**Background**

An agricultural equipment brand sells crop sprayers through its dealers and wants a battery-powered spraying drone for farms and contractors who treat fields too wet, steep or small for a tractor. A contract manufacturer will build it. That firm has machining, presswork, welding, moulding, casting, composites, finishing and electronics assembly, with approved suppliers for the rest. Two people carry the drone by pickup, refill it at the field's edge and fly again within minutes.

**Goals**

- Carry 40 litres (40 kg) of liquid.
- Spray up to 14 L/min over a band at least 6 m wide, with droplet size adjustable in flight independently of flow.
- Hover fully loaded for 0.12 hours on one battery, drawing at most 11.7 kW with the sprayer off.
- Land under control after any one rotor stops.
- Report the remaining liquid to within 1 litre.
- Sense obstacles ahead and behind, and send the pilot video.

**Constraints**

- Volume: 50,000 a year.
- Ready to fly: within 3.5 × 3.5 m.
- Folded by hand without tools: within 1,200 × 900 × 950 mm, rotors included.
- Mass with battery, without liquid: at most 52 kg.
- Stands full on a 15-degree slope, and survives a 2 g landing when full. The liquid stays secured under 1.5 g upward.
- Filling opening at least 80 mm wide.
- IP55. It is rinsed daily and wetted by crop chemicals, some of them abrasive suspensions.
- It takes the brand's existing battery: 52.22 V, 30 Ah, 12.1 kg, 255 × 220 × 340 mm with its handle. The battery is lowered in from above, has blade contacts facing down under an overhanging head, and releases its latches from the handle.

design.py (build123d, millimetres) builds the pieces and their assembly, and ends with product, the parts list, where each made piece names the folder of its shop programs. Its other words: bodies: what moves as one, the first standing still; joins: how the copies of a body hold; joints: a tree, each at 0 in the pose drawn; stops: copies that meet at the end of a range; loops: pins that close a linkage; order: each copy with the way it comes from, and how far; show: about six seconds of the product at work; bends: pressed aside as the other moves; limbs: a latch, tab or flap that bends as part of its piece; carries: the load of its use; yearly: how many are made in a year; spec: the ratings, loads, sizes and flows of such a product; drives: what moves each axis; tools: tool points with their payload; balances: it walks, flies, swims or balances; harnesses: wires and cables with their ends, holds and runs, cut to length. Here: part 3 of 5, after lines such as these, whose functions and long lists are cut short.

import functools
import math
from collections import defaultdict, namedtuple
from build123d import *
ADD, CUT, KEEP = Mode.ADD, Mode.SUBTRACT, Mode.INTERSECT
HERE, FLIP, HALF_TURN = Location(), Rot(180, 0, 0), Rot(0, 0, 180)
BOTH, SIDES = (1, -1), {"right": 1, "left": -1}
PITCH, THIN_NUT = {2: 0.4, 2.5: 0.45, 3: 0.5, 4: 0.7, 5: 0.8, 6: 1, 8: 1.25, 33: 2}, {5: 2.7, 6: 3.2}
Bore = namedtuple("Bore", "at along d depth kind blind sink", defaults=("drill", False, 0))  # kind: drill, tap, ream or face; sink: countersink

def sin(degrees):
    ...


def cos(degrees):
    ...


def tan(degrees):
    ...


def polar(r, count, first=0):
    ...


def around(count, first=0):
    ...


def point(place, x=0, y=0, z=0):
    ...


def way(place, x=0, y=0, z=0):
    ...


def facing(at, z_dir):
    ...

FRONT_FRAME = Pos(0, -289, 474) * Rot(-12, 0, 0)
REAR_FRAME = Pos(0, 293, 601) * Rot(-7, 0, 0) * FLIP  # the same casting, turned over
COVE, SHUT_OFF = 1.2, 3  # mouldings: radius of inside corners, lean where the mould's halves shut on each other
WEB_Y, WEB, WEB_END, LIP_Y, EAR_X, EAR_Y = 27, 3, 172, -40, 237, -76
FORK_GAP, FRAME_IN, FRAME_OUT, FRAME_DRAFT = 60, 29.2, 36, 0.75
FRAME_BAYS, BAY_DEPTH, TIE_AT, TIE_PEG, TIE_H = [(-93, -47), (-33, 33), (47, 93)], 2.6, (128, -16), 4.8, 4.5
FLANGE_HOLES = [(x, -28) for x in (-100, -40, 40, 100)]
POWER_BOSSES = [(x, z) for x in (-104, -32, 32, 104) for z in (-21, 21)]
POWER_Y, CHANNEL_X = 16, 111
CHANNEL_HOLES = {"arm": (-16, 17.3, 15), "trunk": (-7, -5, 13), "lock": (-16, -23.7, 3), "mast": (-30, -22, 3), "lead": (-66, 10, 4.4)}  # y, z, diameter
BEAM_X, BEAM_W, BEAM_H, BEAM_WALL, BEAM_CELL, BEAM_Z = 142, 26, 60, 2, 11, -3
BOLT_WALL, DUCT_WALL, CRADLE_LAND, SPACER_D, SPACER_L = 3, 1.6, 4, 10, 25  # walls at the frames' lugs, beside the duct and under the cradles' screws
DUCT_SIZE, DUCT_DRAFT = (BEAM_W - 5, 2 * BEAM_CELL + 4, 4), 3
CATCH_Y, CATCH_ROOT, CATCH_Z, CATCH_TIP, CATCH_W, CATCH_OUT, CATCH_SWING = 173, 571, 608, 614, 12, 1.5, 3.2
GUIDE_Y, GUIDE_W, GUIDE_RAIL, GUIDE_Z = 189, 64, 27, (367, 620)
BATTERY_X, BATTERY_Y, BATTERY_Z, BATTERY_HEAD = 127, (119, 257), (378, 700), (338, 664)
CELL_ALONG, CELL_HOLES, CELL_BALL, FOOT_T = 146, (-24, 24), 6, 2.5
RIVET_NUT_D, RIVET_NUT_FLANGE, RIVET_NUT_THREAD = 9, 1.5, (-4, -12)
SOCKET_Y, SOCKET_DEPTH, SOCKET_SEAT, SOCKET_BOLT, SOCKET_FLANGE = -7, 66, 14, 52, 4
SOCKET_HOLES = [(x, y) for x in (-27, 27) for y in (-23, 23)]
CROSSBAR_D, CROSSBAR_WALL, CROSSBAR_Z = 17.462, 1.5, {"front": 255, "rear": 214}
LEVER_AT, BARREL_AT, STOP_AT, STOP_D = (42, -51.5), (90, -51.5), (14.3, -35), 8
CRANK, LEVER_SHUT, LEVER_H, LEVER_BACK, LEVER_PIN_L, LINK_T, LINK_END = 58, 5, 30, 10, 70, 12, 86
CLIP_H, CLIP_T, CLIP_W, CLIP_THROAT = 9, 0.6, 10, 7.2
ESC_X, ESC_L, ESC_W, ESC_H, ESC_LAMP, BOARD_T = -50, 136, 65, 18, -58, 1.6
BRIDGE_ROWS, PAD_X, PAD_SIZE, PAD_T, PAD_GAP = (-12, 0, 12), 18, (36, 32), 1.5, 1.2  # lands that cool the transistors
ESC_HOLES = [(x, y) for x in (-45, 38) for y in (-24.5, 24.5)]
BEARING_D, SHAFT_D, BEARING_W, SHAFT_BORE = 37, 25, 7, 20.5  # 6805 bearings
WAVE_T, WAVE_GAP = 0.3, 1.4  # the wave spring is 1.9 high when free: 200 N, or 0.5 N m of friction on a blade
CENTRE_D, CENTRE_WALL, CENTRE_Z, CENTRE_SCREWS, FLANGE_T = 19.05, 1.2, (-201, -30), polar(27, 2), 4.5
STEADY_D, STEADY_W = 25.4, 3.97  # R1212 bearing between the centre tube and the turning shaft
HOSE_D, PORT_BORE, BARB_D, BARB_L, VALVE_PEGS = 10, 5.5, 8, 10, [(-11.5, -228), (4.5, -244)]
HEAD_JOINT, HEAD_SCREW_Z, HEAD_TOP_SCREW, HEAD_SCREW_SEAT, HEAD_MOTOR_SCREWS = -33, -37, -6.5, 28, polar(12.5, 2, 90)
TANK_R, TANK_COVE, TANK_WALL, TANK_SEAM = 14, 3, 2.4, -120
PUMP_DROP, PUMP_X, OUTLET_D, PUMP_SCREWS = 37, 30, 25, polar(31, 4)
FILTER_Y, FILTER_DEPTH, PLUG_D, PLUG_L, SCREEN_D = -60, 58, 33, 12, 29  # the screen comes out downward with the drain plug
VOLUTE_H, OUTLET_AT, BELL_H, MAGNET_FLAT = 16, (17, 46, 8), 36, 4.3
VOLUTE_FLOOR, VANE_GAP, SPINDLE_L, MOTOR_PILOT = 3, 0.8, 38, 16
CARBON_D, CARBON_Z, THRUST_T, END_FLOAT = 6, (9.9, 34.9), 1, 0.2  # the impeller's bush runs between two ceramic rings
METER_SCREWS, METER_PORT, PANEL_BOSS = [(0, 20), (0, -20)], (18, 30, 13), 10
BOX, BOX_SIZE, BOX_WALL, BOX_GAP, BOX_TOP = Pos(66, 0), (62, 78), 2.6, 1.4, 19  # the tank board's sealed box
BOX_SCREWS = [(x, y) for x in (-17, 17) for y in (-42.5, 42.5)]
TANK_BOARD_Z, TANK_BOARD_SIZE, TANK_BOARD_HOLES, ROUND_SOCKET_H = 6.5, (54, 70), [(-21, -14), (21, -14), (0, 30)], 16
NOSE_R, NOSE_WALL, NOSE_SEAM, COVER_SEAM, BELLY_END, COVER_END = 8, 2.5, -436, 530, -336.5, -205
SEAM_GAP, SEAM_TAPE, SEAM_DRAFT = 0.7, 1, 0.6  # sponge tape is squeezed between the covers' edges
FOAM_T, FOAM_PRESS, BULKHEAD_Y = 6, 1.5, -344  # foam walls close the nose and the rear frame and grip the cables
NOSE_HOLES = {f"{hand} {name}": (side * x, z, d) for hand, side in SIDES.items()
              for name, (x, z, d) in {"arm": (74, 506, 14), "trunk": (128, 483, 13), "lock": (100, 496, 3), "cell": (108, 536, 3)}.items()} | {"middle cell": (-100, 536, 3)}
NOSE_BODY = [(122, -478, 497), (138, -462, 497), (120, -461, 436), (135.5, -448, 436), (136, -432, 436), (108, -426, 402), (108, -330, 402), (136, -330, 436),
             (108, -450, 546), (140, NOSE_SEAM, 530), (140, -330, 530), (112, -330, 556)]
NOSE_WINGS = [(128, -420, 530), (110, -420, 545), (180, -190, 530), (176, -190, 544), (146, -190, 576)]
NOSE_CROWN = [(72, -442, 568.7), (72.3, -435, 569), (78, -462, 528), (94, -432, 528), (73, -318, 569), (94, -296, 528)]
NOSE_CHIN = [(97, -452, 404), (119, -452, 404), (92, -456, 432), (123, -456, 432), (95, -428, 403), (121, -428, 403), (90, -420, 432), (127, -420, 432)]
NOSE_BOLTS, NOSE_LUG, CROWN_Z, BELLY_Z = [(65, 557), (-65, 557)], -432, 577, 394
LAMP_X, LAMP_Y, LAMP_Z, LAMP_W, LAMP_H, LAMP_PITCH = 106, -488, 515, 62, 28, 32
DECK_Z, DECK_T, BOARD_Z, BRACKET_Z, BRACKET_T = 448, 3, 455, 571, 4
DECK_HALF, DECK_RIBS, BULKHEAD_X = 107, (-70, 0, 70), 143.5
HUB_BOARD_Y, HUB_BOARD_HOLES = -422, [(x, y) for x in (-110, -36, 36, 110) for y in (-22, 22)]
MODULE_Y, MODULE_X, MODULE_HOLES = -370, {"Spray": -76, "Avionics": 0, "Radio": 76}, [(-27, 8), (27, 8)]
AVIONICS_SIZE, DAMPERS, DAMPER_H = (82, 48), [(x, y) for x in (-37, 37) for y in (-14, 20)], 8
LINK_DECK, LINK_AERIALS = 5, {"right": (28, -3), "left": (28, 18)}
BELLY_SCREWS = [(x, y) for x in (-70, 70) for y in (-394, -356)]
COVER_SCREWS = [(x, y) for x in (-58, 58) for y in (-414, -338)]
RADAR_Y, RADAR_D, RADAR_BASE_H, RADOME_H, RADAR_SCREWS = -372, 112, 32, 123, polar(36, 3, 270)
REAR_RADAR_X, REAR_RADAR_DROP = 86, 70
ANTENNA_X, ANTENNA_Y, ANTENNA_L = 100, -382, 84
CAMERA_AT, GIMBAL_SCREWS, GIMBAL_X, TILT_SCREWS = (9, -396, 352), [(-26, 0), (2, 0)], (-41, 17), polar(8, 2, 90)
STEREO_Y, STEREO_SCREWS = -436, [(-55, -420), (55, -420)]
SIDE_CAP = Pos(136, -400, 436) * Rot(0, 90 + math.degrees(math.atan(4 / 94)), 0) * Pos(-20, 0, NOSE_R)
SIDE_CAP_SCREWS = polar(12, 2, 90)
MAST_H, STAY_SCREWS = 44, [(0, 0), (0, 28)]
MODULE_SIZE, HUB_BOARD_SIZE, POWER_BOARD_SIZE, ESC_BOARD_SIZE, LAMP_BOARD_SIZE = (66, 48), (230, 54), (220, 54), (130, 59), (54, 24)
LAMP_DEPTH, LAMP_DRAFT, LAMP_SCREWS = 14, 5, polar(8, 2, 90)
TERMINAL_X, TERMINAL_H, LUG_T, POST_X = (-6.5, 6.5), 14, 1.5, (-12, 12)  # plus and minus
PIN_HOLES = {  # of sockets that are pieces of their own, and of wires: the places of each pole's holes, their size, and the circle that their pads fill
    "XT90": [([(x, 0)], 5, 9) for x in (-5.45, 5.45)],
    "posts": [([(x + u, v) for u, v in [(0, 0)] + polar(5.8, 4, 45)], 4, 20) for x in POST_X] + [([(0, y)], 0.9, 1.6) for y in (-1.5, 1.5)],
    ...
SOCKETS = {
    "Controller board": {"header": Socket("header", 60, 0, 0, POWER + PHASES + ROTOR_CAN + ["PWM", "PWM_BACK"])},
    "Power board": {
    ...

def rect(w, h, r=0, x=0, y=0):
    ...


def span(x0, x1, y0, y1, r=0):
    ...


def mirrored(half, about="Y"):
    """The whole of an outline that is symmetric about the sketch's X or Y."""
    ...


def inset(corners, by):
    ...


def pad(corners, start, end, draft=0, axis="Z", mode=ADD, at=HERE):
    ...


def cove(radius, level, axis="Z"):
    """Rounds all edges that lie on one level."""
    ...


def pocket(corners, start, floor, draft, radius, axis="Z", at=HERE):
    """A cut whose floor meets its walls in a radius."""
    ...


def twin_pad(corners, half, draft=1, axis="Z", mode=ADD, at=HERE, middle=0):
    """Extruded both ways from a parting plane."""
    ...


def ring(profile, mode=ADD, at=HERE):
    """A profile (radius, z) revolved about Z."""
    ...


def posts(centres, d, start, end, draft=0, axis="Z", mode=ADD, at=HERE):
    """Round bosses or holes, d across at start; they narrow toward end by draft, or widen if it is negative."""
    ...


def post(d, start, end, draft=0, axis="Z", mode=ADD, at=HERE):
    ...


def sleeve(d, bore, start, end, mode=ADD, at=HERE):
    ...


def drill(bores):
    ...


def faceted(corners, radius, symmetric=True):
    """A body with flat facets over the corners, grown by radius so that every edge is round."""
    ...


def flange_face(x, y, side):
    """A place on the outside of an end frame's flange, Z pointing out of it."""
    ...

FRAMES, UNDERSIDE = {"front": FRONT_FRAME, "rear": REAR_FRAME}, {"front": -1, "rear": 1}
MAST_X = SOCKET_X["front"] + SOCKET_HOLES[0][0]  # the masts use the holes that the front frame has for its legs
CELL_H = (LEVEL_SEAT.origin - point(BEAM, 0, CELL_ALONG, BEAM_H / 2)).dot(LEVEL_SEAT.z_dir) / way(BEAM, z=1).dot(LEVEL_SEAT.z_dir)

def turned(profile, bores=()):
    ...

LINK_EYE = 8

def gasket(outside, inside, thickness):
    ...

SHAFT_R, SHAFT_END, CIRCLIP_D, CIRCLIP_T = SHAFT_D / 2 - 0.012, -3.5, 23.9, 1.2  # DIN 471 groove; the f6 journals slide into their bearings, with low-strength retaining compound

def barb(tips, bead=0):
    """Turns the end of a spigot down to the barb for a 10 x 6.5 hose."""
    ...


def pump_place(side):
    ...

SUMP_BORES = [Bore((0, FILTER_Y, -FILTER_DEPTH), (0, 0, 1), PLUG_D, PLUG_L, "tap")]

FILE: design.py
def sump_room():
    """The screen's chamber, the pumps' bowl and the channel between them."""
    with BuildPart() as room:
        ring([(0, 0), (16.4, 0), (15.8, -PUMP_DROP - 12, 2), (0, -PUMP_DROP - 13)])
        pad(span(-7, 7, FILTER_Y, 0), 0, 3 - PUMP_DROP, 1)
        ring([(0, 0), (19.4, 0), (18.8, PLUG_L - FILTER_DEPTH), (15.2, PLUG_L - FILTER_DEPTH), (15, -FILTER_DEPTH), (0, -FILTER_DEPTH)], at=Pos(0, FILTER_Y))
    return room.part


def make_sump(raw=False):
    """Welded under the tank; it holds the screen and carries a pump on each side."""
    with BuildPart() as sump:
        ring([(0, 0), (25, 0), (25, -2.8), (19, -3.2), (19, -PUMP_DROP - 15, 4), (0, -PUMP_DROP - 16)])
        ring([(0, 0), (27, 0), (27, -2.8), (22, -3.2), *((r, z - FILTER_DEPTH) for r, z in ((22, 9.5), (19.7, 9), (19.7, 3), (22, 2.5), (22, 0), (0, 0)))], at=Pos(0, FILTER_Y))
        pad(mirrored([(15, 0), (15, -2.6), (9.5, -2.7), (9.5, -PUMP_DROP), (1, -PUMP_DROP - 0.5)]), FILTER_Y, 0, axis="Y")
        for side in BOTH:
            at = pump_place(side)
            post(29, 0, -PUMP_X, -0.6, at=at)
            posts(PUMP_SCREWS, 7, 0, -PUMP_X, -0.6, at=at)
            pad(rect(62, 3.2), -PUMP_X, 0, 0.6, at=[at * turn for turn in around(4)[:2]])
        add(sump_room(), mode=CUT)
        for side in BOTH:
            at = pump_place(side)
            ring([(0, 0), (11.6, 0), (11.6, -2.6), (10.4, -2.6), (10.1, -PUMP_X), (0, -PUMP_X)], CUT, at)  # seat of a 20 x 2 O-ring
            for x, y in PUMP_SCREWS:  # the uppermost hole stops short of the bowl
                posts([(x, y)], 2.9, 0, -11 if point(at, x, y).Z > -10 else 2 - PUMP_X, 0.5, mode=CUT, at=at)
        if not raw:
            drill(SUMP_BORES)
    return sump.part


PUMP_PORT = Plane(OUTLET_AT, x_dir=(0, 0, 1), z_dir=(0, 1, 0)).location
SPIDER_Z = CARBON_Z[0] - END_FLOAT / 2 - THRUST_T
VOLUTE_CHAMBER = [(0, -7), (7.7, -7), (7.5, VOLUTE_FLOOR), (21.8, VOLUTE_FLOOR, COVE), (22, VOLUTE_H - 2.6), (23.6, VOLUTE_H - 2.6), (23.6, VOLUTE_H), (0, VOLUTE_H)]  # with the seat of a 44 x 2 O-ring


def make_pump_volute():
    x, tip, z = OUTLET_AT
    with BuildPart() as volute:
        ring([(0, -7), (9.9, -7), (10, 0), (25.8, 0), (26, z), (25.8, VOLUTE_H), (0, VOLUTE_H)])
        twin_pad(mirrored([(20, 1.8), (27.6, 1.8), (29.5, 4.2, 1), (35.5, 4.2, 4)], "X"), z, 1, at=around(4), middle=z)
        posts([(x, z)], HOSE_D, 0, tip, axis="Y")
        barb(PUMP_PORT, 0.3)
        ring(VOLUTE_CHAMBER, CUT)
        pad(span(2.6, 8.5, -0.9, 0.9), VOLUTE_FLOOR, -4, 1, at=around(3))  # a spider in the inlet carries the spindle's end and the thrust
        ring([(0, -1), (3.4, -1, 1.5), (3.9, VOLUTE_FLOOR), (3.8, SPIDER_Z), (2.3, SPIDER_Z), (2.06, SPIDER_Z - 0.5), (2.03, 1.8), (0, 1.8)])
        posts([(x, z)], PORT_BORE, 4, tip, -0.5, "Y", CUT)
        for end in (0, VOLUTE_H):
            posts(PUMP_SCREWS, 3.7, z, end, -1, mode=CUT)
    return volute.part


def make_pump_shell():
    """The closed wall between the wet impeller and the dry magnet cup."""
    with BuildPart() as shell:
        ring([(0, 26), (13, 26, 1.5), (13.4, 3, COVE), (21, 3, COVE), (21.1, 5.5), (22.2, 5.5), (22.35, 3), (25.8, 3), (25.8, 0),  # its rim centres the bell
              (21.9, 0), (21.85, -3), (19.5, -3), (19.4, 0, COVE), (11.8, 0, COVE), (11.45, 23, COVE), (4, 23, COVE), (3.9, 20),
              (1.96, 20), (1.96, 24.5), (0, 24.5)])
        pad(span(20, 35.5, -4.2, 4.2, 4), 0, 3, at=around(4))
        posts(PUMP_SCREWS, 3.8, 0, 3, mode=CUT)
    return shell.part


IMPELLER_END = CARBON_Z[1] - 0.5
IMPELLER_BORES = [Bore((0, 0, IMPELLER_END), (0, 0, -1), CARBON_D - 0.03, IMPELLER_END - 11, "ream")]


def make_pump_impeller(raw=False):
    with BuildPart() as impeller:
        ring([(2.5, 11), (19, 11), (19, 12.8), (7, 12.8), (6.9, 18), (5.03, 18), (4.87, IMPELLER_END), (2.72, IMPELLER_END)])
        pad([(MAGNET_FLAT, 18), (6, 18), (6, 37), (MAGNET_FLAT - 0.2, 37)], -4, 4, axis="Y", mode=CUT)
        pad(rect(12.4, 2), 11, VOLUTE_FLOOR + VANE_GAP, 1, at=[turn * Pos(12.8, -2.4) * Rot(0, 0, -42) for turn in around(6)])
        if not raw:
            drill(IMPELLER_BORES)
    return impeller.part


def make_impeller_bush():
    return turned(span(2.025, CARBON_D / 2, *CARBON_Z))


def make_thrust_ring():
    return turned(span(2.05, 4, 0, THRUST_T))


def make_impeller_magnet():
    with BuildPart() as magnet:
        ring([(5.08, 18), (11, 18), (11, 34), (4.94, 34)])
        pad(span(MAGNET_FLAT + 0.05, 6, -4, 4), 18, 34)
    return magnet.part


def make_magnet_cup():
    return turned([(14, 1), (20, 1), (20, 29), (2.985, 29), (2.985, 24), (14, 24)])


def make_pump_bell():
    with BuildPart() as bell:
        ring([(22.6, 0), (25.8, 0), (25.8, 3), (25.2, 3), (24.6, BELL_H), (MOTOR_PILOT / 2 + 0.05, BELL_H), (MOTOR_PILOT / 2 + 0.05, BELL_H - 3), (22, BELL_H - 3, COVE)])
        pad(span(23, 35.5, -4.2, 4.2, 1), 0, 3, at=around(4))
        posts(PUMP_SCREWS, 3.8, 0, 3, mode=CUT)
        posts(HEAD_MOTOR_SCREWS, 3.4, 0, BELL_H, mode=CUT)
    return bell.part


PUMP_MOTOR_L = 56


def make_pump_motor():
    with BuildPart() as motor:
        ring([(0, 0), (25, 0), (25, 28), (27, 30), (27, PUMP_MOTOR_L - 6), (0, PUMP_MOTOR_L - 6)])
        pad(rect(54.6, 54.6, 12), 34, PUMP_MOTOR_L)
        chamfer(motor.faces().sort_by(Axis.Z)[-1].edges(), 4)
        post(MOTOR_PILOT, -2, 0)
        post(6.1, -2, 20, mode=CUT)
        posts(HEAD_MOTOR_SCREWS, 3, 0, 7, mode=CUT)
    return motor.part


def make_pump_shaft():
    return turned(span(0, 3, -12, 19.9))


ROUND_BORES = {"M12 power": 15, "M8 3": 9, "M8 4": 9}
BOX_GASKET = rect(*BOX_SIZE, 5), inset(rect(*BOX_SIZE, 5), BOX_WALL), 2


def make_equipment_plate():
    with BuildPart() as plate:
        pad(span(-34, 40, -27, 27, 6), 0, 3)
        pad(rect(BOX_SIZE[0] + 2, BOX_SIZE[1] + 16, 8), 0, 3, at=BOX)
        pad(BOX_GASKET[0], 3, PANEL_BOSS - BOX_GAP, 1, at=BOX)
        pad(BOX_GASKET[1], PANEL_BOSS, 3, 1, mode=CUT, at=BOX)
        for holes, top, at in ((METER_SCREWS, PANEL_BOSS, HERE), (BOX_SCREWS, PANEL_BOSS, BOX), (TANK_BOARD_HOLES, TANK_BOARD_Z, BOX)):
            posts(holes, 7.2, top, 3, -1, at=at)
            posts(holes, 2.3, top, 1.2, 0.5, mode=CUT, at=at)
    return plate.part


def make_box_gasket():
    return gasket(*BOX_GASKET)

def make_box_lid():
    with BuildPart() as lid:
        pad(BOX_GASKET[0], PANEL_BOSS, BOX_TOP, 1.5)
        pad(rect(9, 12, 4), PANEL_BOSS, PANEL_BOSS + 2.5, at=[Pos(x, y - math.copysign(2, y)) for x, y in BOX_SCREWS])
        pocket(BOX_GASKET[1], PANEL_BOSS, BOX_TOP - BOX_WALL, 1.5, COVE)
        posts(BOX_SCREWS, 3.2, PANEL_BOSS, BOX_TOP, mode=CUT)
        for socket in SOCKETS["Tank board"].values():
            posts([(socket.x, socket.y)], ROUND_BORES[socket.kind], PANEL_BOSS, BOX_TOP, mode=CUT)
    return lid.part


METER_PORTS = [Plane((i * METER_PORT[0], j * METER_PORT[1], METER_PORT[2]), x_dir=(0, 0, 1), z_dir=(0, j, 0)).location for i in BOTH for j in BOTH]


def make_flow_meter():
    x, y, z = METER_PORT
    with BuildPart() as meter:
        pad(rect(58, 30, 3), 0, 2 * z)
        pad(rect(12, 50, 4), 0, 5)
        posts([(x, z), (-x, z)], HOSE_D, -y, y, axis="Y")
        posts([(x, z), (-x, z)], PORT_BORE, -y, y, axis="Y", mode=CUT)
        posts(METER_SCREWS, 3.2, 0, 5, mode=CUT)
        barb(METER_PORTS)
    return meter.part


def make_level_sensor():
    return turned([(0, -22), (4, -22), (6, -16), (6, 2), (12, 2), (12, 8), (6, 10), (0, 10)])


def make_sensor_bush():
    return turned([(5.8, 2), (11, 2), (11, 0), (8.2, 0), (8.2, -TANK_WALL - 0.2), (8.7, -TANK_WALL - 0.2), (7.4, -6), (5.8, -6)])


def make_load_cell():
    with BuildPart() as cell:
        pad(rect(16, 60, 3), 0, 4)
        pad([(-17, 4), (-17, 24), (17, 24), (17, 7), (-5, 7), (-5, 4)], -8, 8, axis="X")
        pad(rect(22, 9, 4.4, 0, 15.5), -8, 8, axis="X", mode=CUT)
        ring([(0, 24), (CELL_BALL, 24), (CELL_BALL, CELL_H + CELL_BALL, CELL_BALL), (0, CELL_H + CELL_BALL)])
        posts([(0, y) for y in CELL_HOLES], 4.5, 0, 4, mode=CUT)
    return cell.part


# ---- Nose
def lamp_place(side):
    """The face of a lamp cluster; Z points into the nose."""
    return Plane((side * LAMP_X, LAMP_Y, LAMP_Z), x_dir=(1, 0, 0), z_dir=(0, 1, 0)).location


LAMP_OUTLINE = rect(LAMP_W, LAMP_H, LAMP_H / 2 - 0.5)


@functools.cache
def nose_skin(wall):
    with BuildPart() as skin:
        for corners in (NOSE_BODY, NOSE_WINGS, NOSE_CROWN):
            add(faceted(corners, NOSE_R - wall))
        for side in BOTH:
            add(faceted([(side * x, y, z) for x, y, z in NOSE_CHIN], NOSE_R - wall, symmetric=False))
    return skin.part


@functools.cache
def nose_shell():
    return nose_skin(0) - nose_skin(NOSE_WALL)


def seam_line(ahead):
    """(y, z) along the front edges of the belly and top covers, or so far ahead of them."""
    return [(NOSE_SEAM - ahead + abs(z - COVER_SEAM) * tan(SEAM_DRAFT), z) for z in (340, COVER_SEAM, 630)]


def make_nose_seal():
    with BuildPart() as seal:
        add(nose_shell())
        pad(seam_line(SEAM_GAP) + seam_line(SEAM_GAP - SEAM_TAPE)[::-1], -200, 200, axis="X", mode=KEEP)
    return seal.part


def make_seam_seal():
    with BuildPart() as seal:
        add(Pos(0, 0, -COVER_SEAM - SEAM_GAP / 2) * nose_shell())
        pad(span(0, 200, NOSE_SEAM + 0.2, BELLY_END), -SEAM_TAPE / 2, SEAM_TAPE / 2, mode=KEEP)
    return seal.part


def bulkhead_side(low, high):
    """Corners (x, z) up the inside of the covers, a little oversize."""
    rim = section(nose_skin(NOSE_WALL - FOAM_PRESS), Plane.XZ.offset(-BULKHEAD_Y - FOAM_T / 2), mode=Mode.PRIVATE)
    spots = {(round((edge @ k).X, 1), round((edge @ k).Z, 1)) for edge in rim.edges() for k in ((0, 1) if edge.geom_type == GeomType.LINE else (0, 0.5, 1))}
    return sorted(((x, z) for x, z in spots if x > 70 and low < z < high), key=lambda at: math.atan2(at[1] - 490, at[0]))


def lower_bulkhead_outline():
    top = DECK_Z - DECK_T + FOAM_PRESS
    ribs = [(x + u, z) for x in DECK_RIBS[::-1] for u, z in ((1.5, top), (1.5, DECK_FOOT + 2.4), (-1.5, DECK_FOOT + 2.4), (-1.5, top))]
    half = bulkhead_side(0, DECK_Z) + [(BULKHEAD_X, top + FOAM_PRESS / 2), (DECK_HALF - FOAM_PRESS, top + FOAM_PRESS / 2), (DECK_HALF - FOAM_PRESS, top)]
    return half + ribs + mirrored(half)[len(half):]


def upper_bulkhead_outline():
    foot, under, (boss, _) = DECK_Z - FOAM_PRESS, BRACKET_Z - BRACKET_T + FOAM_PRESS, COVER_SCREWS[-1]
    side = bulkhead_side(DECK_Z, 600)
    return mirrored([(DECK_HALF - FOAM_PRESS, foot), (DECK_HALF - FOAM_PRESS, foot - FOAM_PRESS / 2), (BULKHEAD_X, foot - FOAM_PRESS / 2), *side, (66, side[-1][1]), (66, under),
                     (boss + 3.8, under), (boss + 3.8, under - 5), (boss - 3.8, under - 5), (boss - 3.8, under)])


def foam_wall(corners, holes=()):  # knife slits lead the cables to their holes; they are not drawn
    with BuildPart() as wall:
        pad(corners, 0, FOAM_T)
        for u, v, d in holes:
            posts([(u, v)], d, 0, FOAM_T, mode=CUT)
    return wall.part


def make_lower_bulkhead():
    return foam_wall(lower_bulkhead_outline())


def make_upper_bulkhead():
    return foam_wall(upper_bulkhead_outline(), NOSE_HOLES.values())


RADAR_SEAL, RADAR_SEAL_T = span(-66.6, 66.6, -60, 58.5, 12), 4
RADAR_SEAL_HOLES = [(0, 0, RADAR_D - 2.4)] + [(x, y - RADAR_Y, 12) for x, y in COVER_SCREWS]


def make_radar_seal():
    with BuildPart() as seal:
        pad(RADAR_SEAL, 0, RADAR_SEAL_T)
        for x, y, d in RADAR_SEAL_HOLES:
            posts([(x, y)], d, 0, RADAR_SEAL_T, mode=CUT)
    return seal.part


def make_gimbal_grommet():
    with BuildPart() as grommet:
        ring([(0, -1.5), (10, -1.5), (10, 0), (8.1, 0), (8.1, NOSE_WALL), (8.7, NOSE_WALL), (7.4, NOSE_WALL + 2), (0, NOSE_WALL + 2)])
        posts(GIMBAL_WAYS.values(), 3, -2, 6, mode=CUT)
    return grommet.part


def make_nose_cover():
    with BuildPart() as cover:
        add(nose_skin(0))
        pad(seam_line(SEAM_GAP) + [(-520, 630), (-520, 340)], -200, 200, axis="X", mode=KEEP)
        for side in BOTH:
            pad(inset(LAMP_OUTLINE, -7), 51, 0, LAMP_DRAFT, at=lamp_place(side))
        add(nose_skin(NOSE_WALL), mode=CUT)
        for side in BOTH:
            pad(inset(LAMP_OUTLINE, -4.5), 52, -1, LAMP_DRAFT, mode=CUT, at=lamp_place(side))
        with BuildPart(mode=ADD):
            posts(NOSE_BOLTS, 13.5, NOSE_LUG, -470, -1.5, "Y")
            add(faceted(NOSE_CROWN, NOSE_R - NOSE_WALL / 2), mode=KEEP)
        posts(NOSE_BOLTS, 9, NOSE_LUG - NOSE_WALL, -470, -1.5, "Y", CUT)
        posts(NOSE_BOLTS, 4.5, NOSE_LUG, -470, axis="Y", mode=CUT)
    return cover.part


def make_top_cover():
    with BuildPart() as cover:
        add(nose_shell())
        pad(mirrored([(200, NOSE_SEAM), (200, COVER_END), (143, COVER_END), (143, -236, 10), (124, -254, 10)]), COVER_SEAM + SEAM_GAP, 590, SEAM_DRAFT, mode=KEEP)
        posts(COVER_SCREWS, 13, BRACKET_Z, CROWN_Z - 1, -2)
        posts(COVER_SCREWS, 8.6, BRACKET_Z + NOSE_WALL, CROWN_Z + 1, -2, mode=CUT)
        posts(COVER_SCREWS, 4.5, BRACKET_Z, CROWN_Z, mode=CUT)
        posts([(0, RADAR_Y)], RADAR_D + 1, BRACKET_Z, CROWN_Z + 1, -1, mode=CUT)
    return cover.part


DECK_FOOT = DECK_Z - 12
SIDE_CAPS = [SIDE_CAP, Pos(0, 2 * SIDE_CAP.position.Y) * HALF_TURN * SIDE_CAP]
BELLY_BORES = [Bore(point(cap, x, y), way(cap, z=-1), 3.2, 4) for cap in SIDE_CAPS for x, y in SIDE_CAP_SCREWS]
STEREO_LEAD, GIMBAL_LEAD, GIMBAL_WAYS = (30, -420), (-14, -366), {"camera": (3, 0), "tilt": (-3, 0)}


def make_belly_cover(raw=False):
    x, y, _ = CAMERA_AT
    with BuildPart() as cover:
        add(nose_shell())
        pad(span(-170, 170, NOSE_SEAM, BELLY_END), COVER_SEAM, 380, 0.6, mode=KEEP)
        posts(BELLY_SCREWS, 13, DECK_FOOT, BELLY_Z + 1, -1.5)
        posts(BELLY_SCREWS, 8.6, DECK_FOOT - NOSE_WALL, BELLY_Z, -1.5, mode=CUT)
        posts(BELLY_SCREWS, 4.5, DECK_FOOT, BELLY_Z, mode=CUT)
        for centres, d in ((STEREO_SCREWS + [(x + u, y + v) for u, v in GIMBAL_SCREWS], 3.4), ([STEREO_LEAD], 10), ([GIMBAL_LEAD], 16),
                           ([(side * ANTENNA_X, ANTENNA_Y) for side in BOTH], 6.4)):
            posts(centres, d, BELLY_Z, BELLY_Z + NOSE_WALL, mode=CUT)
        if not raw:
            drill(BELLY_BORES)
    return cover.part


def make_side_cap():
    with BuildPart() as cap:
        pad(rect(38, 46, 4), 0, 38, 4)
        chamfer(cap.faces().sort_by(Axis.Z)[-1].edges(), 1)
        pad(rect(33.6, 41.6, 4), 0, 35.8, 4, mode=CUT)
        posts(SIDE_CAP_SCREWS, 5.4, 0, 36, -0.5)
        cove(COVE, 35.8)
        posts(SIDE_CAP_SCREWS, 2.3, 0, 9, 0.5, mode=CUT)
    return cap.part


def make_lamp_holder():
    with BuildPart() as holder:
        pad(inset(LAMP_OUTLINE, -0.5), 7, 0.5, LAMP_DRAFT)
        pad(inset(LAMP_OUTLINE, 1.3), 7, 3, LAMP_DRAFT, mode=CUT)
        posts(polar(LAMP_PITCH / 2, 2), 20.15, 0, 3, mode=CUT)
        posts(LAMP_SCREWS, 5.4, LAMP_DEPTH, 2.5, -1)
        posts(LAMP_SCREWS, 3.2, 0, LAMP_DEPTH, -0.6, mode=CUT)
    return holder.part


def make_lamp_lens():
    return turned([(0, -0.5), (9, 0), (10, 0.5), (10, 3), (4, LAMP_DEPTH - 3.5), (0, LAMP_DEPTH - 3.5)])


def frame_face(y, side, lift=0):
    """(y, z) of a spot over the front frame's upper or lower flange."""
    return tuple(point(FRONT_FRAME * flange_face(0, y, side), z=lift))[1:]


def tab_bores(holes, side, wall=DECK_T):
    faces = [FRONT_FRAME * flange_face(x, y, side) for x, y in holes]
    return [Bore(face.position, way(face, z=1), 4.5, wall) for face in faces]


DECK_BOSSES = [(x, HUB_BOARD_Y + y) for x, y in HUB_BOARD_HOLES]
DECK_BOSSES += [(at + x, MODULE_Y + y) for name, at in MODULE_X.items() for x, y in (DAMPERS if name == "Avionics" else MODULE_HOLES)]
DECK_BORES = [Bore((x, y, BOARD_Z), (0, 0, -1), 3, BOARD_Z - DECK_Z + DECK_T, "tap") for x, y in DECK_BOSSES]
DECK_BORES += [Bore((x, y, DECK_FOOT), (0, 0, 1), 4, DECK_Z - DECK_FOOT, "tap") for x, y in BELLY_SCREWS] + tab_bores(FLANGE_HOLES, -1)
DECK_TOP = [(-452, DECK_Z), (-338.2, DECK_Z), frame_face(LIP_Y, -1), frame_face(-19, -1)]


def make_nose_deck(raw=False):
    under = DECK_Z - DECK_T
    with BuildPart() as deck:
        pad(DECK_TOP + [frame_face(-19, -1, DECK_T), frame_face(LIP_Y, -1, DECK_T), (-338.5, under), (-452, under)], -120, 120, axis="X")
        pad(mirrored([(117, -453, 5), (117, -394, 5), (DECK_HALF, -386, 5), (DECK_HALF, -300)]), DECK_Z, 430, 2, mode=KEEP)
        posts(DECK_BOSSES, 6.5, BOARD_Z, DECK_Z, -2)
        posts(BELLY_SCREWS, 8, DECK_FOOT, under, -2)
        pad(span(-1.6, 1.6, -448, -336), under + 1, DECK_FOOT + 2, 2, at=[Pos(x, 0) for x in DECK_RIBS])
        if not raw:
            drill(DECK_BORES)
    return deck.part


BRACKET_HOLES = FLANGE_HOLES[1:3]
BRACKET_BORES = [Bore((x, y, BRACKET_Z), (0, 0, -1), 4, 9, "tap") for x, y in COVER_SCREWS]
BRACKET_BORES += [Bore((x, NOSE_LUG, z), (0, 1, 0), 4, 7, "tap") for x, z in NOSE_BOLTS] + tab_bores(BRACKET_HOLES, 1, BRACKET_T)
BRACKET_TOP = [(-432.2, BRACKET_Z), (-326, BRACKET_Z), frame_face(-35, 1, BRACKET_T), frame_face(-19, 1, BRACKET_T)]


def make_radar_bracket(raw=False):
    under = BRACKET_Z - BRACKET_T
    with BuildPart() as bracket:
        pad(BRACKET_TOP + [frame_face(-19, 1), frame_face(-39, 1), (-330, under), (-432.2, under)], -80, 80, axis="X")
        pad(mirrored([(72, -440), (72, -420), (64, -300)]), BRACKET_Z, 500, 1.5, mode=KEEP)
        pad(span(-6.5, 6.5, -432.15, -425.5), BRACKET_Z - 1, 550, 1, at=[Pos(x, 0) for x, _ in NOSE_BOLTS])
        posts(COVER_SCREWS, 8, BRACKET_Z - 9, under, -2)
        posts(RADAR_SCREWS, 4.5, under, BRACKET_Z, -2, mode=CUT, at=Pos(0, RADAR_Y))
        posts([(0, RADAR_Y)], 40, under, BRACKET_Z, -2, mode=CUT)
        if not raw:
            drill(BRACKET_BORES)
    return bracket.part


# ---- Radars, cameras, antennas
def make_radar_base():
    r = RADAR_D / 2
    with BuildPart() as base:
        ring([(8, 0), (r - 0.6, 0), (r, RADAR_BASE_H), (r - 2.45, RADAR_BASE_H), (r - 2.5, RADAR_BASE_H + 5), (r - 4.1, RADAR_BASE_H + 5), (r - 4.5, 3, 1), (8, 3)])
        posts(RADAR_SCREWS, 4.5, 0, 3, mode=CUT)
    return base.part


def make_front_radome():
    r = RADAR_D / 2
    with BuildPart() as radome:
        ring([(r - 2.4, 0), (r, 0), (r - 1.3, RADOME_H - 8), (r - 1.9, RADOME_H - 8), (r - 2, RADOME_H, 5), (0, RADOME_H), (0, RADOME_H - 2.4), (r - 4, RADOME_H - 2.4, 2.6)])
    return radome.part


def make_rear_radome():
    with BuildPart() as radome:
        add(make_front_radome())
        posts(STAY_SCREWS, 6, RADOME_H - 10, RADOME_H - 1, -2)
        posts(STAY_SCREWS, 2.3, RADOME_H, RADOME_H - 8, 0.5, mode=CUT)
    return radome.part


def make_radar_scanner():
    with BuildPart() as scanner:
        ring([(0, 0), (46, 0), (46, 22), (16, 26), (16, 32), (0, 32)])
        pad(rect(88, 18, 3), 32, 134)
        posts(RADAR_SCREWS, 4, 0, 9, mode=CUT)
    return scanner.part


HANGER_EYE, HANGER_EYE_R = 14, CROSSBAR_D / 2 + 3.5
HANGER_BORES = [Bore((0, REAR_RADAR_DROP + HANGER_EYE_R, HANGER_EYE / 2), (0, -1, 0), 4.5, 5)]


def hanger_eye(raw):
    eye = [(0, REAR_RADAR_DROP)]
    posts(eye, 2 * HANGER_EYE_R, 0, HANGER_EYE, 0.5)
    posts(eye, CROSSBAR_D + 0.3, 0, HANGER_EYE, 0.5, mode=CUT)
    if not raw:
        drill(HANGER_BORES)


def make_radar_hanger(raw=False):
    with BuildPart() as hanger:
        pad([(-30, 20), (30, 20), (11, REAR_RADAR_DROP), (-11, REAR_RADAR_DROP)], 0, 3)
        ring([(0, 0), (47, 0), (47, 3), (30, 3, COVE), (28, 22, 2), (15, 22, COVE), (13, 33, 1.5), (0, 33)])
        ring([(0, 0), (27.7, 0), (25.6, 19.5, COVE), (12.8, 19.5, 3), (10.8, 30.5, COVE), (4, 30.5), (4, 33), (0, 33)], CUT)
        posts(RADAR_SCREWS, 4.5, 0, 3, mode=CUT)
        hanger_eye(raw)
    return hanger.part


def make_radar_stay(raw=False):
    with BuildPart() as stay:
        pad([(-16, -14, 12), (16, -14, 12), (11, REAR_RADAR_DROP), (-11, REAR_RADAR_DROP)], 0, 3)
        pad(span(-1.2, 1.2, -8, REAR_RADAR_DROP - 4), 3, 10, 1, at=[Pos(side * 8, 0) for side in BOTH])
        posts(STAY_SCREWS, 3.2, 0, 3, mode=CUT)
        hanger_eye(raw)
    return stay.part


GIMBAL_TOP = BELLY_Z - CAMERA_AT[2]
GIMBAL_BORES = [Bore((GIMBAL_X[0] - 3.4, y, z), (1, 0, 0), 3.4, 4) for y, z in TILT_SCREWS]


def make_camera_yoke(raw=False):
    left, right = GIMBAL_X
    with BuildPart() as yoke:
        pad(span(left - 3.4, right + 3.2, -13, 13, 2), GIMBAL_TOP, -17, 0.6)
        chamfer(yoke.edges().filter_by(Axis.X).group_by(Axis.Z)[0], 1)
        pad(span(left - 0.3, right + 0.3, -20, 20), -17, GIMBAL_TOP - 4, 0.5, mode=CUT)
        posts(GIMBAL_SCREWS, 6.5, GIMBAL_TOP - 8, GIMBAL_TOP - 3, -2)
        posts(GIMBAL_SCREWS, 2.3, GIMBAL_TOP - 8, GIMBAL_TOP, 0.5, mode=CUT)
        if not raw:
            drill(GIMBAL_BORES)
    return yoke.part


def make_tilt_motor():
    with BuildPart() as motor:
        post(30, 0, 18)
        post(6.1, 8, 18, mode=CUT)
        posts(polar(8, 2), 3, 0, 6.5, mode=CUT)
    return motor.part


def make_tilt_rotor():
    return turned([(0, 8.1), (3, 8.1), (3, 18.2), (14, 18.2), (14, 26), (3, 26), (3, 34), (0, 34)])


def make_pilot_camera():
    with BuildPart() as camera:
        pad(rect(30, 30, 5), 13, -15, axis="Y")
        ring([(0, 15), (12, 15), (12, 22), (10, 22), (9, 20), (0, 21)], at=Rot(90, 0, 0))
        post(6.05, -15, -7, axis="X", mode=CUT)
    return camera.part


def make_stereo_module():
    with BuildPart() as module:
        pad([(-411, BELLY_Z), (-429.5, BELLY_Z), (-446, BELLY_Z + 15), (-456, BELLY_Z + 6, 3), (-448, BELLY_Z - 12, 5), (-411, BELLY_Z - 12, 3)], -82, 82, axis="X")
        pad(mirrored([(82, BELLY_Z + 20), (82, BELLY_Z), (66, BELLY_Z - 12.5)]), -460, -400, axis="Y", mode=KEEP)
        posts([(side * 40, BELLY_Z + 1) for side in BOTH], 11, -450, -458, axis="Y")  # the pair that looks ahead
        posts([(side * 40, STEREO_Y) for side in BOTH], 11, BELLY_Z - 10, BELLY_Z - 14)  # the pair that looks down
        posts(STEREO_SCREWS, 3, BELLY_Z, BELLY_Z - 7, mode=CUT)
    return module.part


def make_rod_antenna():
    return turned([(0, 11), (3, 11), (3, 0), (7, 0), (7, -4), (5, -8), (4.5, -ANTENNA_L, 2), (0, -ANTENNA_L)])


def mast_seat(side):
    return REAR_FRAME * flange_face(side * MAST_X, SOCKET_Y, -1)


MAST_FOOT, MAST_FOOT_W = Pos(-mast_seat(1).position) * mast_seat(1), 32
MAST_BORES = [Bore(point(MAST_FOOT, 0, y), way(MAST_FOOT, z=1), 4.5, 4) for _, y in SOCKET_HOLES[:2]]


def make_antenna_mast(raw=False):
    with BuildPart() as mast:
        post(26, MAST_H, -4, -1)
        pad(rect(MAST_FOOT_W, 60, 8), 0, 4, 9, at=MAST_FOOT)
        pad(span(MAST_FOOT_W / 2 - 2, MAST_FOOT_W / 2, -2, 2), 0, 2.2, 1, at=MAST_FOOT)  # an upright land, on which the gate is trimmed
        pad(rect(40, 70), 0, -10, mode=CUT, at=MAST_FOOT)
        ring([(0, MAST_H - 2.5), (10.5, MAST_H - 2.5, COVE), (11.3, -4), (0, -4)], CUT)
        post(9, MAST_H - 3, MAST_H, mode=CUT)
        if not raw:
            drill(MAST_BORES)
    return mast.part


def make_positioning_antenna():
    return turned([(0, 0), (13.05, 0), (13.25, -10), (22, -10), (22, -2), (20, 0), (19, 25, 3), (0, 25)])


# ---- Supply and boards
REAR_COVER_HOLES = [flange_face(x, y, side) for side in BOTH for x, y in FLANGE_HOLES[::3]]
REAR_COVER_BORES = [Bore(face.position, way(face, z=1), 4.5, 3) for face in REAR_COVER_HOLES]
REAR_COVER_Y, REAR_COVER_L = (-20, -84), 248
REAR_COVER_H = 2 * flange_face(0, REAR_COVER_Y[0], 1).position.Z  # inside, at the rim
NOTCH_HALF = 48
SOCKET_NOTCH = span(-NOTCH_HALF, NOTCH_HALF, -50, -20), REAR_COVER_Y[0], -55, SHUT_OFF, "Y"  # its edge slides into the rubber-lipped groove of the battery socket
CHANNEL_SEAL = mirrored([(WEB_Y - WEB + FOAM_PRESS, FRAME_IN + FOAM_PRESS, 1), (LIP_Y + FOAM_PRESS, FRAME_IN + 0.9 + FOAM_PRESS),
                         (LIP_Y + FOAM_PRESS, 35.1 + FOAM_PRESS), (REAR_COVER_Y[1] + NOSE_WALL - FOAM_PRESS, 34.6 + FOAM_PRESS, 2)], "X")


def rear_cover_body(wall):
    """The cover's outside, or with wall the room inside it. Its lips follow the frame's draft; its open ends lean more."""
    rim, back = REAR_COVER_Y
    with BuildPart(mode=Mode.PRIVATE) as body:
        for y in (rim, back + wall):
            with BuildSketch(Plane.XZ.offset(-y)):
                RectangleRounded(REAR_COVER_L - 2 * (wall + (rim - y) * tan(SHUT_OFF)), REAR_COVER_H + 2 * (NOSE_WALL - wall - (rim - y) * tan(FRAME_DRAFT)), 5 - wall)
        loft(ruled=True)
        cove(NOSE_WALL + COVE - wall, back + wall, "Y")
    return body.part.solid()


def make_rear_cover(raw=False):
    rim, back = REAR_COVER_Y
    with BuildPart() as cover:
        add(rear_cover_body(0))
        add(rear_cover_body(NOSE_WALL), mode=CUT)
        pad(rect(300, REAR_COVER_H), rim, back + 14, FRAME_DRAFT, "Y", CUT)  # the cables leave at both ends, through the channel seals
        pad(*SOCKET_NOTCH, CUT)
        if not raw:
            drill(REAR_COVER_BORES)
    return cover.part


def make_channel_seal():
    return foam_wall(CHANNEL_SEAL, CHANNEL_HOLES.values())


SOCKET_FOOT_Y = FLANGE_HOLES[0][1]
SOCKET_FOOT = REAR_FRAME * flange_face(0, SOCKET_FOOT_Y, -1)
BLADES_Y, BLADES_X = 315, range(-25, 26, 5)


def make_battery_socket():  # its plus, minus and data blades are drawn as one solid with their housing
    with BuildPart() as socket:
        pad(span(-32, 32, BLADES_Y - 15, BLADES_Y + 17, 2), 625, BATTERY_HEAD[1] - 0.3)
        pad(rect(100, 90), 0, -20, mode=CUT, at=SOCKET_FOOT)
        pad(mirrored([(NOTCH_HALF - 0.04 + (SOCKET_FOOT_Y + y - REAR_COVER_Y[0]) * tan(SHUT_OFF), y) for y in (15, -26.95)]), 0, 4, at=SOCKET_FOOT)
        pad(span(-52, 52, -31, 15, 3), NOSE_WALL + 0.6, 4, at=SOCKET_FOOT)
        pad(span(-22, 22, -54, LIP_Y - 1), -FRAME_OUT - 3, 7, at=REAR_FRAME)
        pad(rect(14, 14), LIP_Y - 2, POWER_Y - BOARD_T, axis="Y", at=[REAR_FRAME * Pos(x, 0, 0) for x in POST_X])
        pad(rect(4, 7), LIP_Y - 2, POWER_Y - BOARD_T, axis="Y", at=REAR_FRAME)  # the pack's data pair
        solder_pins(PIN_HOLES["posts"], POWER_BOARD * Pos(0, 0, BOARD_T))
        pad(rect(1.6, 20, 0, 0, BLADES_Y), BATTERY_HEAD[1] - 1, BATTERY_HEAD[1] + 14, at=[Pos(x, 0) for x in BLADES_X])
        posts([(-40, 0), (40, 0)], 4.5, 0, 4, mode=CUT, at=SOCKET_FOOT)
    return socket.part


def make_battery():
    (front, back), (low, high), (nose, chin) = BATTERY_Y, BATTERY_Z, BATTERY_HEAD
    with BuildPart() as battery:
        pad(span(-BATTERY_X, BATTERY_X, front, back, 14), low, high)
        chamfer(battery.edges().group_by(Axis.Z)[-1], 6)
        chamfer(battery.edges().group_by(Axis.Z)[0], COVE)
        pad(span(-70, 70, back - 20, nose, 10), chin, high - 6)
        pad([(-80, high), (-70, high + 16, 5), (70, high + 16, 5), (80, high), (64, high), (60, high + 9), (-60, high + 9), (-64, high)], 174, 198, axis="Y")  # handle
        pad(rect(120, 70, 8, 0, GUIDE_Y), high, high - 18, mode=CUT)
        for groove in (rect(11, 4), polar(2 + COVE, 4)):  # for the guides' rails, with eased edges
            pad(groove, low, high, mode=CUT, at=[Pos(i * BATTERY_X, GUIDE_Y + j * GUIDE_RAIL) for i in BOTH for j in BOTH])
        pad(rect(14, 4), low + 24, 540, mode=CUT, at=[Pos(x, y) for x in range(-90, 91, 30) for y in BATTERY_Y])  # cooling slots
        pad(rect(1.7, 20.4, 0, 0, BLADES_Y), chin, chin + 15, mode=CUT, at=[Pos(x, 0) for x in BLADES_X])
        pad(rect(6, CATCH_W + 2), CATCH_Z - 0.4, CATCH_TIP + 2, mode=CUT, at=[Pos(side * BATTERY_X, CATCH_Y) for side in BOTH])
        posts([(0, 290)], 18, high - 6, high - 4)  # power button
    return battery.part


def make_module_lid():
    with BuildPart() as lid:
        pad(rect(66, 32, 3, 0, 8), 0, 8, 2)
        pad(rect(62.4, 28.4, 1.5, 0, 8), 0, 6, 3, mode=CUT)
        pad(rect(2.2, 28, 0.8, 0, 8), 8, 12, 4, at=[Pos(x, 0) for x in range(-18, 19, 6)])
        pad(rect(9.6, 9, 2), 6.5, 0, 3, at=[Pos(x * 1.02, y) for x, y in MODULE_HOLES])
        posts(MODULE_HOLES, 6.2, 3, 9, -3, mode=CUT)
        posts(MODULE_HOLES, 3.4, 0, 3, mode=CUT)
    return lid.part


def socket_place(socket):
    return Pos(socket.x, socket.y) * Rot(0, 0, socket.angle)


def solder_pins(poles, at=HERE):
    for places, hole, _ in poles:
        posts(places, hole - 0.2, 0.5, -BOARD_T - 0.8, at=at)


def make_trunk_terminal():
    with BuildPart() as terminal:
        pad(rect(10, 10, 1), 0, TERMINAL_H)
        post(5, TERMINAL_H, 3, mode=CUT)
        solder_pins(PIN_HOLES["terminals"][:1], Pos(-TERMINAL_X[0], 0))
    return terminal.part


def round_socket(kind):  # its O-ring is drawn as a plain band
    r = ROUND_BORES[kind] / 2
    with BuildPart() as socket:
        ring([(0, 0), (r + 1, 0), (r + 1, 6), (r + 0.05, 6), (r + 0.05, 11), (r - 0.5, 12), (r - 0.5, ROUND_SOCKET_H), (r - 1.5, ROUND_SOCKET_H), (r - 1.5, 7), (0, 7)])
        post(2 * r - 6, 7, ROUND_SOCKET_H - 1)
        solder_pins(PIN_HOLES[kind])
    return socket.part


def make_link_module():
    socket = SOCKETS["Radio board"]["module"]
    with BuildPart() as module:
        pad(rect(62, 30, 2, 0, socket.y), LINK_DECK - 1, LINK_DECK)
        pad(rect(44, 28, 1, 0, socket.y), LINK_DECK, 9)
        pad(rect(1.6, 28), 9, 14, at=[Pos(x, socket.y) for x in range(-20, 21, 5)])
        pad(rect(20, 3, 0, 0, socket.y), 0, LINK_DECK)
        posts(MODULE_HOLES, 6, 0, LINK_DECK)
        posts(MODULE_HOLES, 3.2, 0, LINK_DECK, mode=CUT)
        posts(LINK_AERIALS.values(), 2, LINK_DECK, LINK_DECK + 1.2)
        solder_pins(PIN_HOLES["link"], socket_place(socket))
    return module.part


def make_board_damper():
    return turned([(0, -6), (1.5, -6), (1.5, 0), (3.5, 0), (3.5, DAMPER_H), (1.5, DAMPER_H), (1.5, DAMPER_H - 4), (0, DAMPER_H - 4)])


def bare_board(piece, size, holes):
    with BuildPart() as board:
        with BuildSketch():
            RectangleRounded(*size, 2)
            with Locations(*holes):
                Circle(1.6, mode=CUT)
            for s in SOCKETS[piece].values():
                for places, hole, _ in PIN_HOLES.get(s.kind, []):
                    with Locations(socket_place(s)), Locations(*places):
                        Circle(hole / 2, mode=CUT)
        extrude(amount=BOARD_T)
    return board.part


def make_controller_board():
    return bare_board("Controller board", ESC_BOARD_SIZE, ESC_HOLES)


def make_power_board():
    return bare_board("Power board", POWER_BOARD_SIZE, POWER_BOSSES)


def make_distribution_board():
    return bare_board("Distribution board", HUB_BOARD_SIZE, HUB_BOARD_HOLES)


def make_avionics_board():
    return bare_board("Avionics board", AVIONICS_SIZE, MODULE_HOLES + DAMPERS)


def make_radio_board():
    return bare_board("Radio board", MODULE_SIZE, MODULE_HOLES)


def make_spray_board():
    return bare_board("Spray board", MODULE_SIZE, MODULE_HOLES)


def make_tank_board():
    return bare_board("Tank board", TANK_BOARD_SIZE, TANK_BOARD_HOLES)


def make_lamp_board():
    return bare_board("Lamp board", LAMP_BOARD_SIZE, LAMP_SCREWS)


# ---- Standard parts
def make_screw(d, length):
    """ISO 7380 button head."""
    with BuildPart() as screw:
        ring([(0, -length), (0.38 * d, -length), (d / 2, 0.12 * d - length), (d / 2, 0), (0.95 * d, 0), (0.95 * d, 0.1 * d), (0.8 * d, 0.3 * d), (0.42 * d, 0.55 * d), (0, 0.55 * d)])
        pad(polar(0.35 * d, 6), 0.2 * d, d, mode=CUT)
    return screw.part


def make_cap_screw(d, length):
    """ISO 4762."""
    r = {3: 2.75, 4: 3.5, 5: 4.25, 6: 5}[d]
    with BuildPart() as screw:
        ring([(0, -length), (0.38 * d, -length), (d / 2, 0.12 * d - length), (d / 2, 0), (r, 0), (r, 0.9 * d), (0.9 * r, d), (0, d)])
        pad(polar(0.45 * d, 6), 0.45 * d, d, mode=CUT)
    return screw.part


def make_tapping_screw(d, length):
    return turned([(0, -length), (0.1 * d, -length), (d / 2, 0.8 * d - length), (d / 2, 0), (0.95 * d, 0), (0.95 * d, 0.48 * d), (0.62 * d, 0.83 * d), (0, 0.83 * d)])


def make_lock_nut(d):
    """ISO 10511."""
    flats, body, top = {3: (5.5, 2.4, 4), 4: (7, 3.2, 5), 5: (8, 4.7, 6.2), 6: (10, 5.2, 7)}[d]
    with BuildPart() as nut:
        pad(polar(flats / 2 / cos(30), 6), 0, body)
        post(0.93 * flats, body, top)
        post(d, 0, top, mode=CUT)
    return nut.part


def make_thin_nut(d):
    """ISO 4035."""
    with BuildPart() as nut:
        pad(polar((d - 1) / cos(30), 6), 0, THIN_NUT[d])
        post(d, 0, d, mode=CUT)
    return nut.part


def make_flange_nut():
    with BuildPart() as nut:
        pad(polar(5 / cos(30), 6), 0, 6)
        ring([(0, 0), (7.1, 0), (7.1, 1.1), (4.8, 2), (0, 2)])
        post(6, 0, 6, mode=CUT)
    return nut.part


def make_rivet_nut():
    """As set, with its fold behind the beam's wall."""
    r, (start, end) = RIVET_NUT_D / 2, RIVET_NUT_THREAD
    return turned([(3.7, RIVET_NUT_FLANGE), (6.5, RIVET_NUT_FLANGE), (6.5, 0), (r, 0), (r, -BEAM_WALL), (6, -BEAM_WALL, 0.6), (6, -BEAM_WALL - 1.6, 0.6), (r, -BEAM_WALL - 1.6),
                   (r, end + 0.5), (r - 0.5, end), (3, end), (3, start), (3.7, start + 0.7)])


def make_tie_mount():
    with BuildPart() as mount:
        pad(rect(8, 11, 1), 0, TIE_H)
        pad(span(-2.5, 2.5, 1.2, 3), -6, 6, axis="Y", mode=CUT)
        post(TIE_PEG + 0.08, 0, -5)  # its fir-tree barbs are drawn as a plain peg
    return mount.part


def make_lock_sensor():
    with BuildPart() as sensor:
        pad(rect(10, 10, 1.5), 0, 14.5)
        post(3, 0, 7, mode=CUT)
    return sensor.part


def make_beam_spacer():
    return turned(span(3.15, SPACER_D / 2, -SPACER_L, 0))


def liner(hole, length, flange):
    """A thin nylon bush that keeps cables off a metal edge; its retaining ribs are left plain"""
    r = hole / 2
    return turned([(r - 0.45, 0.8, 0.5), (flange / 2, 0.8), (flange / 2, 0), (r + 0.04, 0), (r + 0.04, -length), (r - 0.45, -length)])


def make_mast_liner():
    return liner(9, 7, 12)


def make_tube_liner():
    return liner(CENTRE_D - 2 * CENTRE_WALL, 3.5, CENTRE_D - 0.25)

def make_duct_grommet():
    window = rect(*DUCT_SIZE)
    with BuildPart() as grommet:
        pad(window, 0, WEB, -DUCT_DRAFT)
        pad(inset(window, -0.7), -0.5, 0)
        pad(inset(window, -2), WEB, WEB + 1)
        pad(inset(window, 1.2), -1, WEB + 1, mode=CUT)
    return grommet.part


def make_thermal_pad():
    with BuildPart() as sheet:
        pad(rect(*PAD_SIZE), 0, PAD_T)
    return sheet.part


def make_link_bush():
    return turned(span(3.04, LINK_EYE / 2 + 0.04, -LINK_T / 2, LINK_T / 2))


def make_wave_washer():
    rise = (WAVE_GAP - WAVE_T) / 2
    rims = [Edge.make_spline([(x, y, rise * (1 + cos(45 * k))) for k, (x, y) in enumerate(polar(r, 24))], periodic=True, parameters=list(range(25))) for r in (5.25, 11)]
    with BuildPart() as washer:
        add(Solid.extrude(Face.make_surface_from_curves(*rims), (0, 0, WAVE_T)))
    return washer.part


def make_pin_washer():
    return turned(span(3.2, 9, 0, 1.6))


def make_stop_pin():
    return turned([(0, 0), (3.2, 0), (STOP_D / 2 + 0.02, 0.8), (STOP_D / 2 + 0.02, 69.2), (3.2, 70), (0, 70)])


def make_pump_spindle():  # its knurl is left plain
    return turned(span(0, 2, -SPINDLE_L, 0))


def make_lever_pin():
    """ISO 7379 shoulder screw: lever and frame bear on its ground shank only."""
    r = STOP_D / 2 - 0.015
    with BuildPart() as pin:
        ring([(0, 5.5), (6, 5.5), (6.5, 5), (6.5, 0), (r, 0), (r, -LEVER_PIN_L), (3, -LEVER_PIN_L), (3, -LEVER_PIN_L - 10.4), (2.4, -LEVER_PIN_L - 11), (0, -LEVER_PIN_L - 11)])
        pad(polar(2.3, 6), 2.2, 6, mode=CUT)
    return pin.part


def make_lever_clip():
    waist, pin = STOP_D / 2 + 0.1, CLIP_H - 0.5  # the jaws still press on the pin when the lever is home
    inside = [(waist, CLIP_T, 0.8), (waist, pin + 0.6, 3), (CLIP_THROAT / 2 - 0.2, pin + 2.6, 1.2), (waist + 0.3, pin + 4)]
    outside = [(waist + 0.3 + CLIP_T * 0.8, pin + 3.6), (CLIP_THROAT / 2 - 0.1 + CLIP_T, pin + 2.5, 0.6), (waist + CLIP_T, pin + 0.7, 3.6), (waist + CLIP_T, 0, 1.4)]
    with BuildPart() as clip:
        pad(mirrored(inside + outside), -CLIP_W / 2, CLIP_W / 2, axis="Y")
        post(3.2, 0, CLIP_T, mode=CUT)
    return clip.part


def make_link_clip():
    with BuildPart() as clip:
        sleeve(11, 5, 0, 0.7)
        pad([(0, -2), (6, -3), (6, 3), (0, 2)], 0, 1, mode=CUT)
    return clip.part


def make_circlip():
    with BuildPart() as clip:
        sleeve(29, CIRCLIP_D, 0, CIRCLIP_T)
        pad(span(0, 20, -1.5, 1.5), 0, CIRCLIP_T, mode=CUT)
    return clip.part


def make_bearing_inner_ring():
    return turned(span(SHAFT_D / 2, 14.4, 0, BEARING_W))


def make_bearing_outer_ring():
    return turned(span(14.45, BEARING_D / 2, 0, BEARING_W))


def make_steady_inner_ring():
    return turned(span(CENTRE_D / 2 + 0.012, 10.6, 0, STEADY_W))


def make_steady_outer_ring():
    return turned(span(10.65, STEADY_D / 2, 0, STEADY_W))


def make_o_ring(bore, cord):
    with BuildPart() as seal:
        Torus((bore + cord) / 2, cord / 2)
    return seal.part


# ---- Where each copy goes, on which body, and in what order
PLACES, BODIES, MOUNTS, TANK_SOCKETS = defaultdict(list), defaultdict(list, airframe=[]), {}, {}
JOINS, JOINTS, STOPS, LOOPS, LIMBS, BENDS, DRIVES, ORDER = [], [], [], [], [], [], [], []
UP, DOWN = (0, 0, 1), (0, 0, -1)
ARMS = [(end, hand) for end in FRAMES for hand in SIDES]
ROTOR_ANGLES = {"front right": (66, 27), "front left": (147, 7), "rear right": (155, 74), "rear left": (35, 130)}  # upper, lower
LEVELS, PARKED = ("upper", "lower"), {"front": (5, -25), "rear": (10, -46)}  # angle from the arm to its folded blades


def copy(piece, at, body):
    PLACES[piece].append(at)
    BODIES[body].append(name := f"{piece}-{len(PLACES[piece])}")
    return name


def place_of(name):
    piece, number = name.rsplit("-", 1)
    return PLACES[piece][int(number) - 1]


def latest(piece, back=0):
    return f"{piece}-{len(PLACES[piece]) - back}"


class Bench:
    """The assembly line, or a bench beside it where a group is built."""

    def __init__(self, name=None, body="airframe"):
        self.name, self.body, self.steps = name, body, [] if name else ORDER

    def step(self, names, come, travel, **more):
        self.steps.append({"put": names, **({"from": come, "travel": travel} if self.steps and "path" not in more else {}), **more})

    def put(self, piece, at=HERE, come=UP, travel=50, body=None, joins=(), **more):
        """come is the way the copy comes from, in its own coordinates."""
        name = copy(piece, at, body or self.body)
        self.step([name], way(at, *come), travel, **more)
        JOINS.extend([name, other, how] for other, how in joins)
        return name

    def screw(self, piece, at, holes=((0, 0),), body=None, sunk=0):
        travel = float(piece.rpartition("x")[2]) + sunk + 6
        self.step([copy(piece, at * Pos(x, y), body or self.body) for x, y in holes], way(at, z=1), travel)

    def screw_into(self, piece, at, bores, lift=0):
        for bore in bores:
            self.screw(piece, at * facing(bore.at, -Vector(bore.along)) * Pos(0, 0, lift))

    def screw_through(self, piece, at, bores, wall):
        """For holes that are drilled from the hidden side."""
        for bore in bores:
            self.screw(piece, at * facing(bore.at, bore.along) * Pos(0, 0, wall))

    def take(self, bench, come=UP, travel=50, **more):
        self.steps.append({"group": bench.name, "steps": bench.steps})
        self.step(["@" + bench.name], come, travel, **more)

    def solder(self, name, board, at, sockets, travel=30):
        """Takes a board whose sockets (piece, place) are soldered to it on a bench."""
        bench = Bench(name, self.body)
        bare = bench.put(board, at)
        for piece, place in sockets:
            bench.put(piece, place, way(place.inverse() * at, z=1), 15, joins=[(bare, "solder")])
        self.take(bench, way(at, z=1), travel)


def joint(name, on, at, kind="hinge", **more):
    JOINTS.append({"name": name, "type": kind, "on": on, "moves": name, "at": at.position, "axis": way(at, z=1), **more})
    return name


def drive(name, fixed, moving, rated, peak, rpm):
    DRIVES.append({"joint": name, "by": [fixed, moving], "rated": rated, "peak": peak, "speed": 6 * rpm})


def underneath(holes):
    """The same holes, seen from a place that is turned over."""
    return [(x, -y) for x, y in holes]


def inside_flange(side, flange, x, y):
    """A place inside a flange of an end frame, X toward the fork."""
    z = FRAME_IN + (WEB_Y - y) * tan(FRAME_DRAFT)
    return Plane((side * x, y, flange * z), x_dir=(side, 0, 0), z_dir=(0, -sin(FRAME_DRAFT), -flange * cos(FRAME_DRAFT))).location
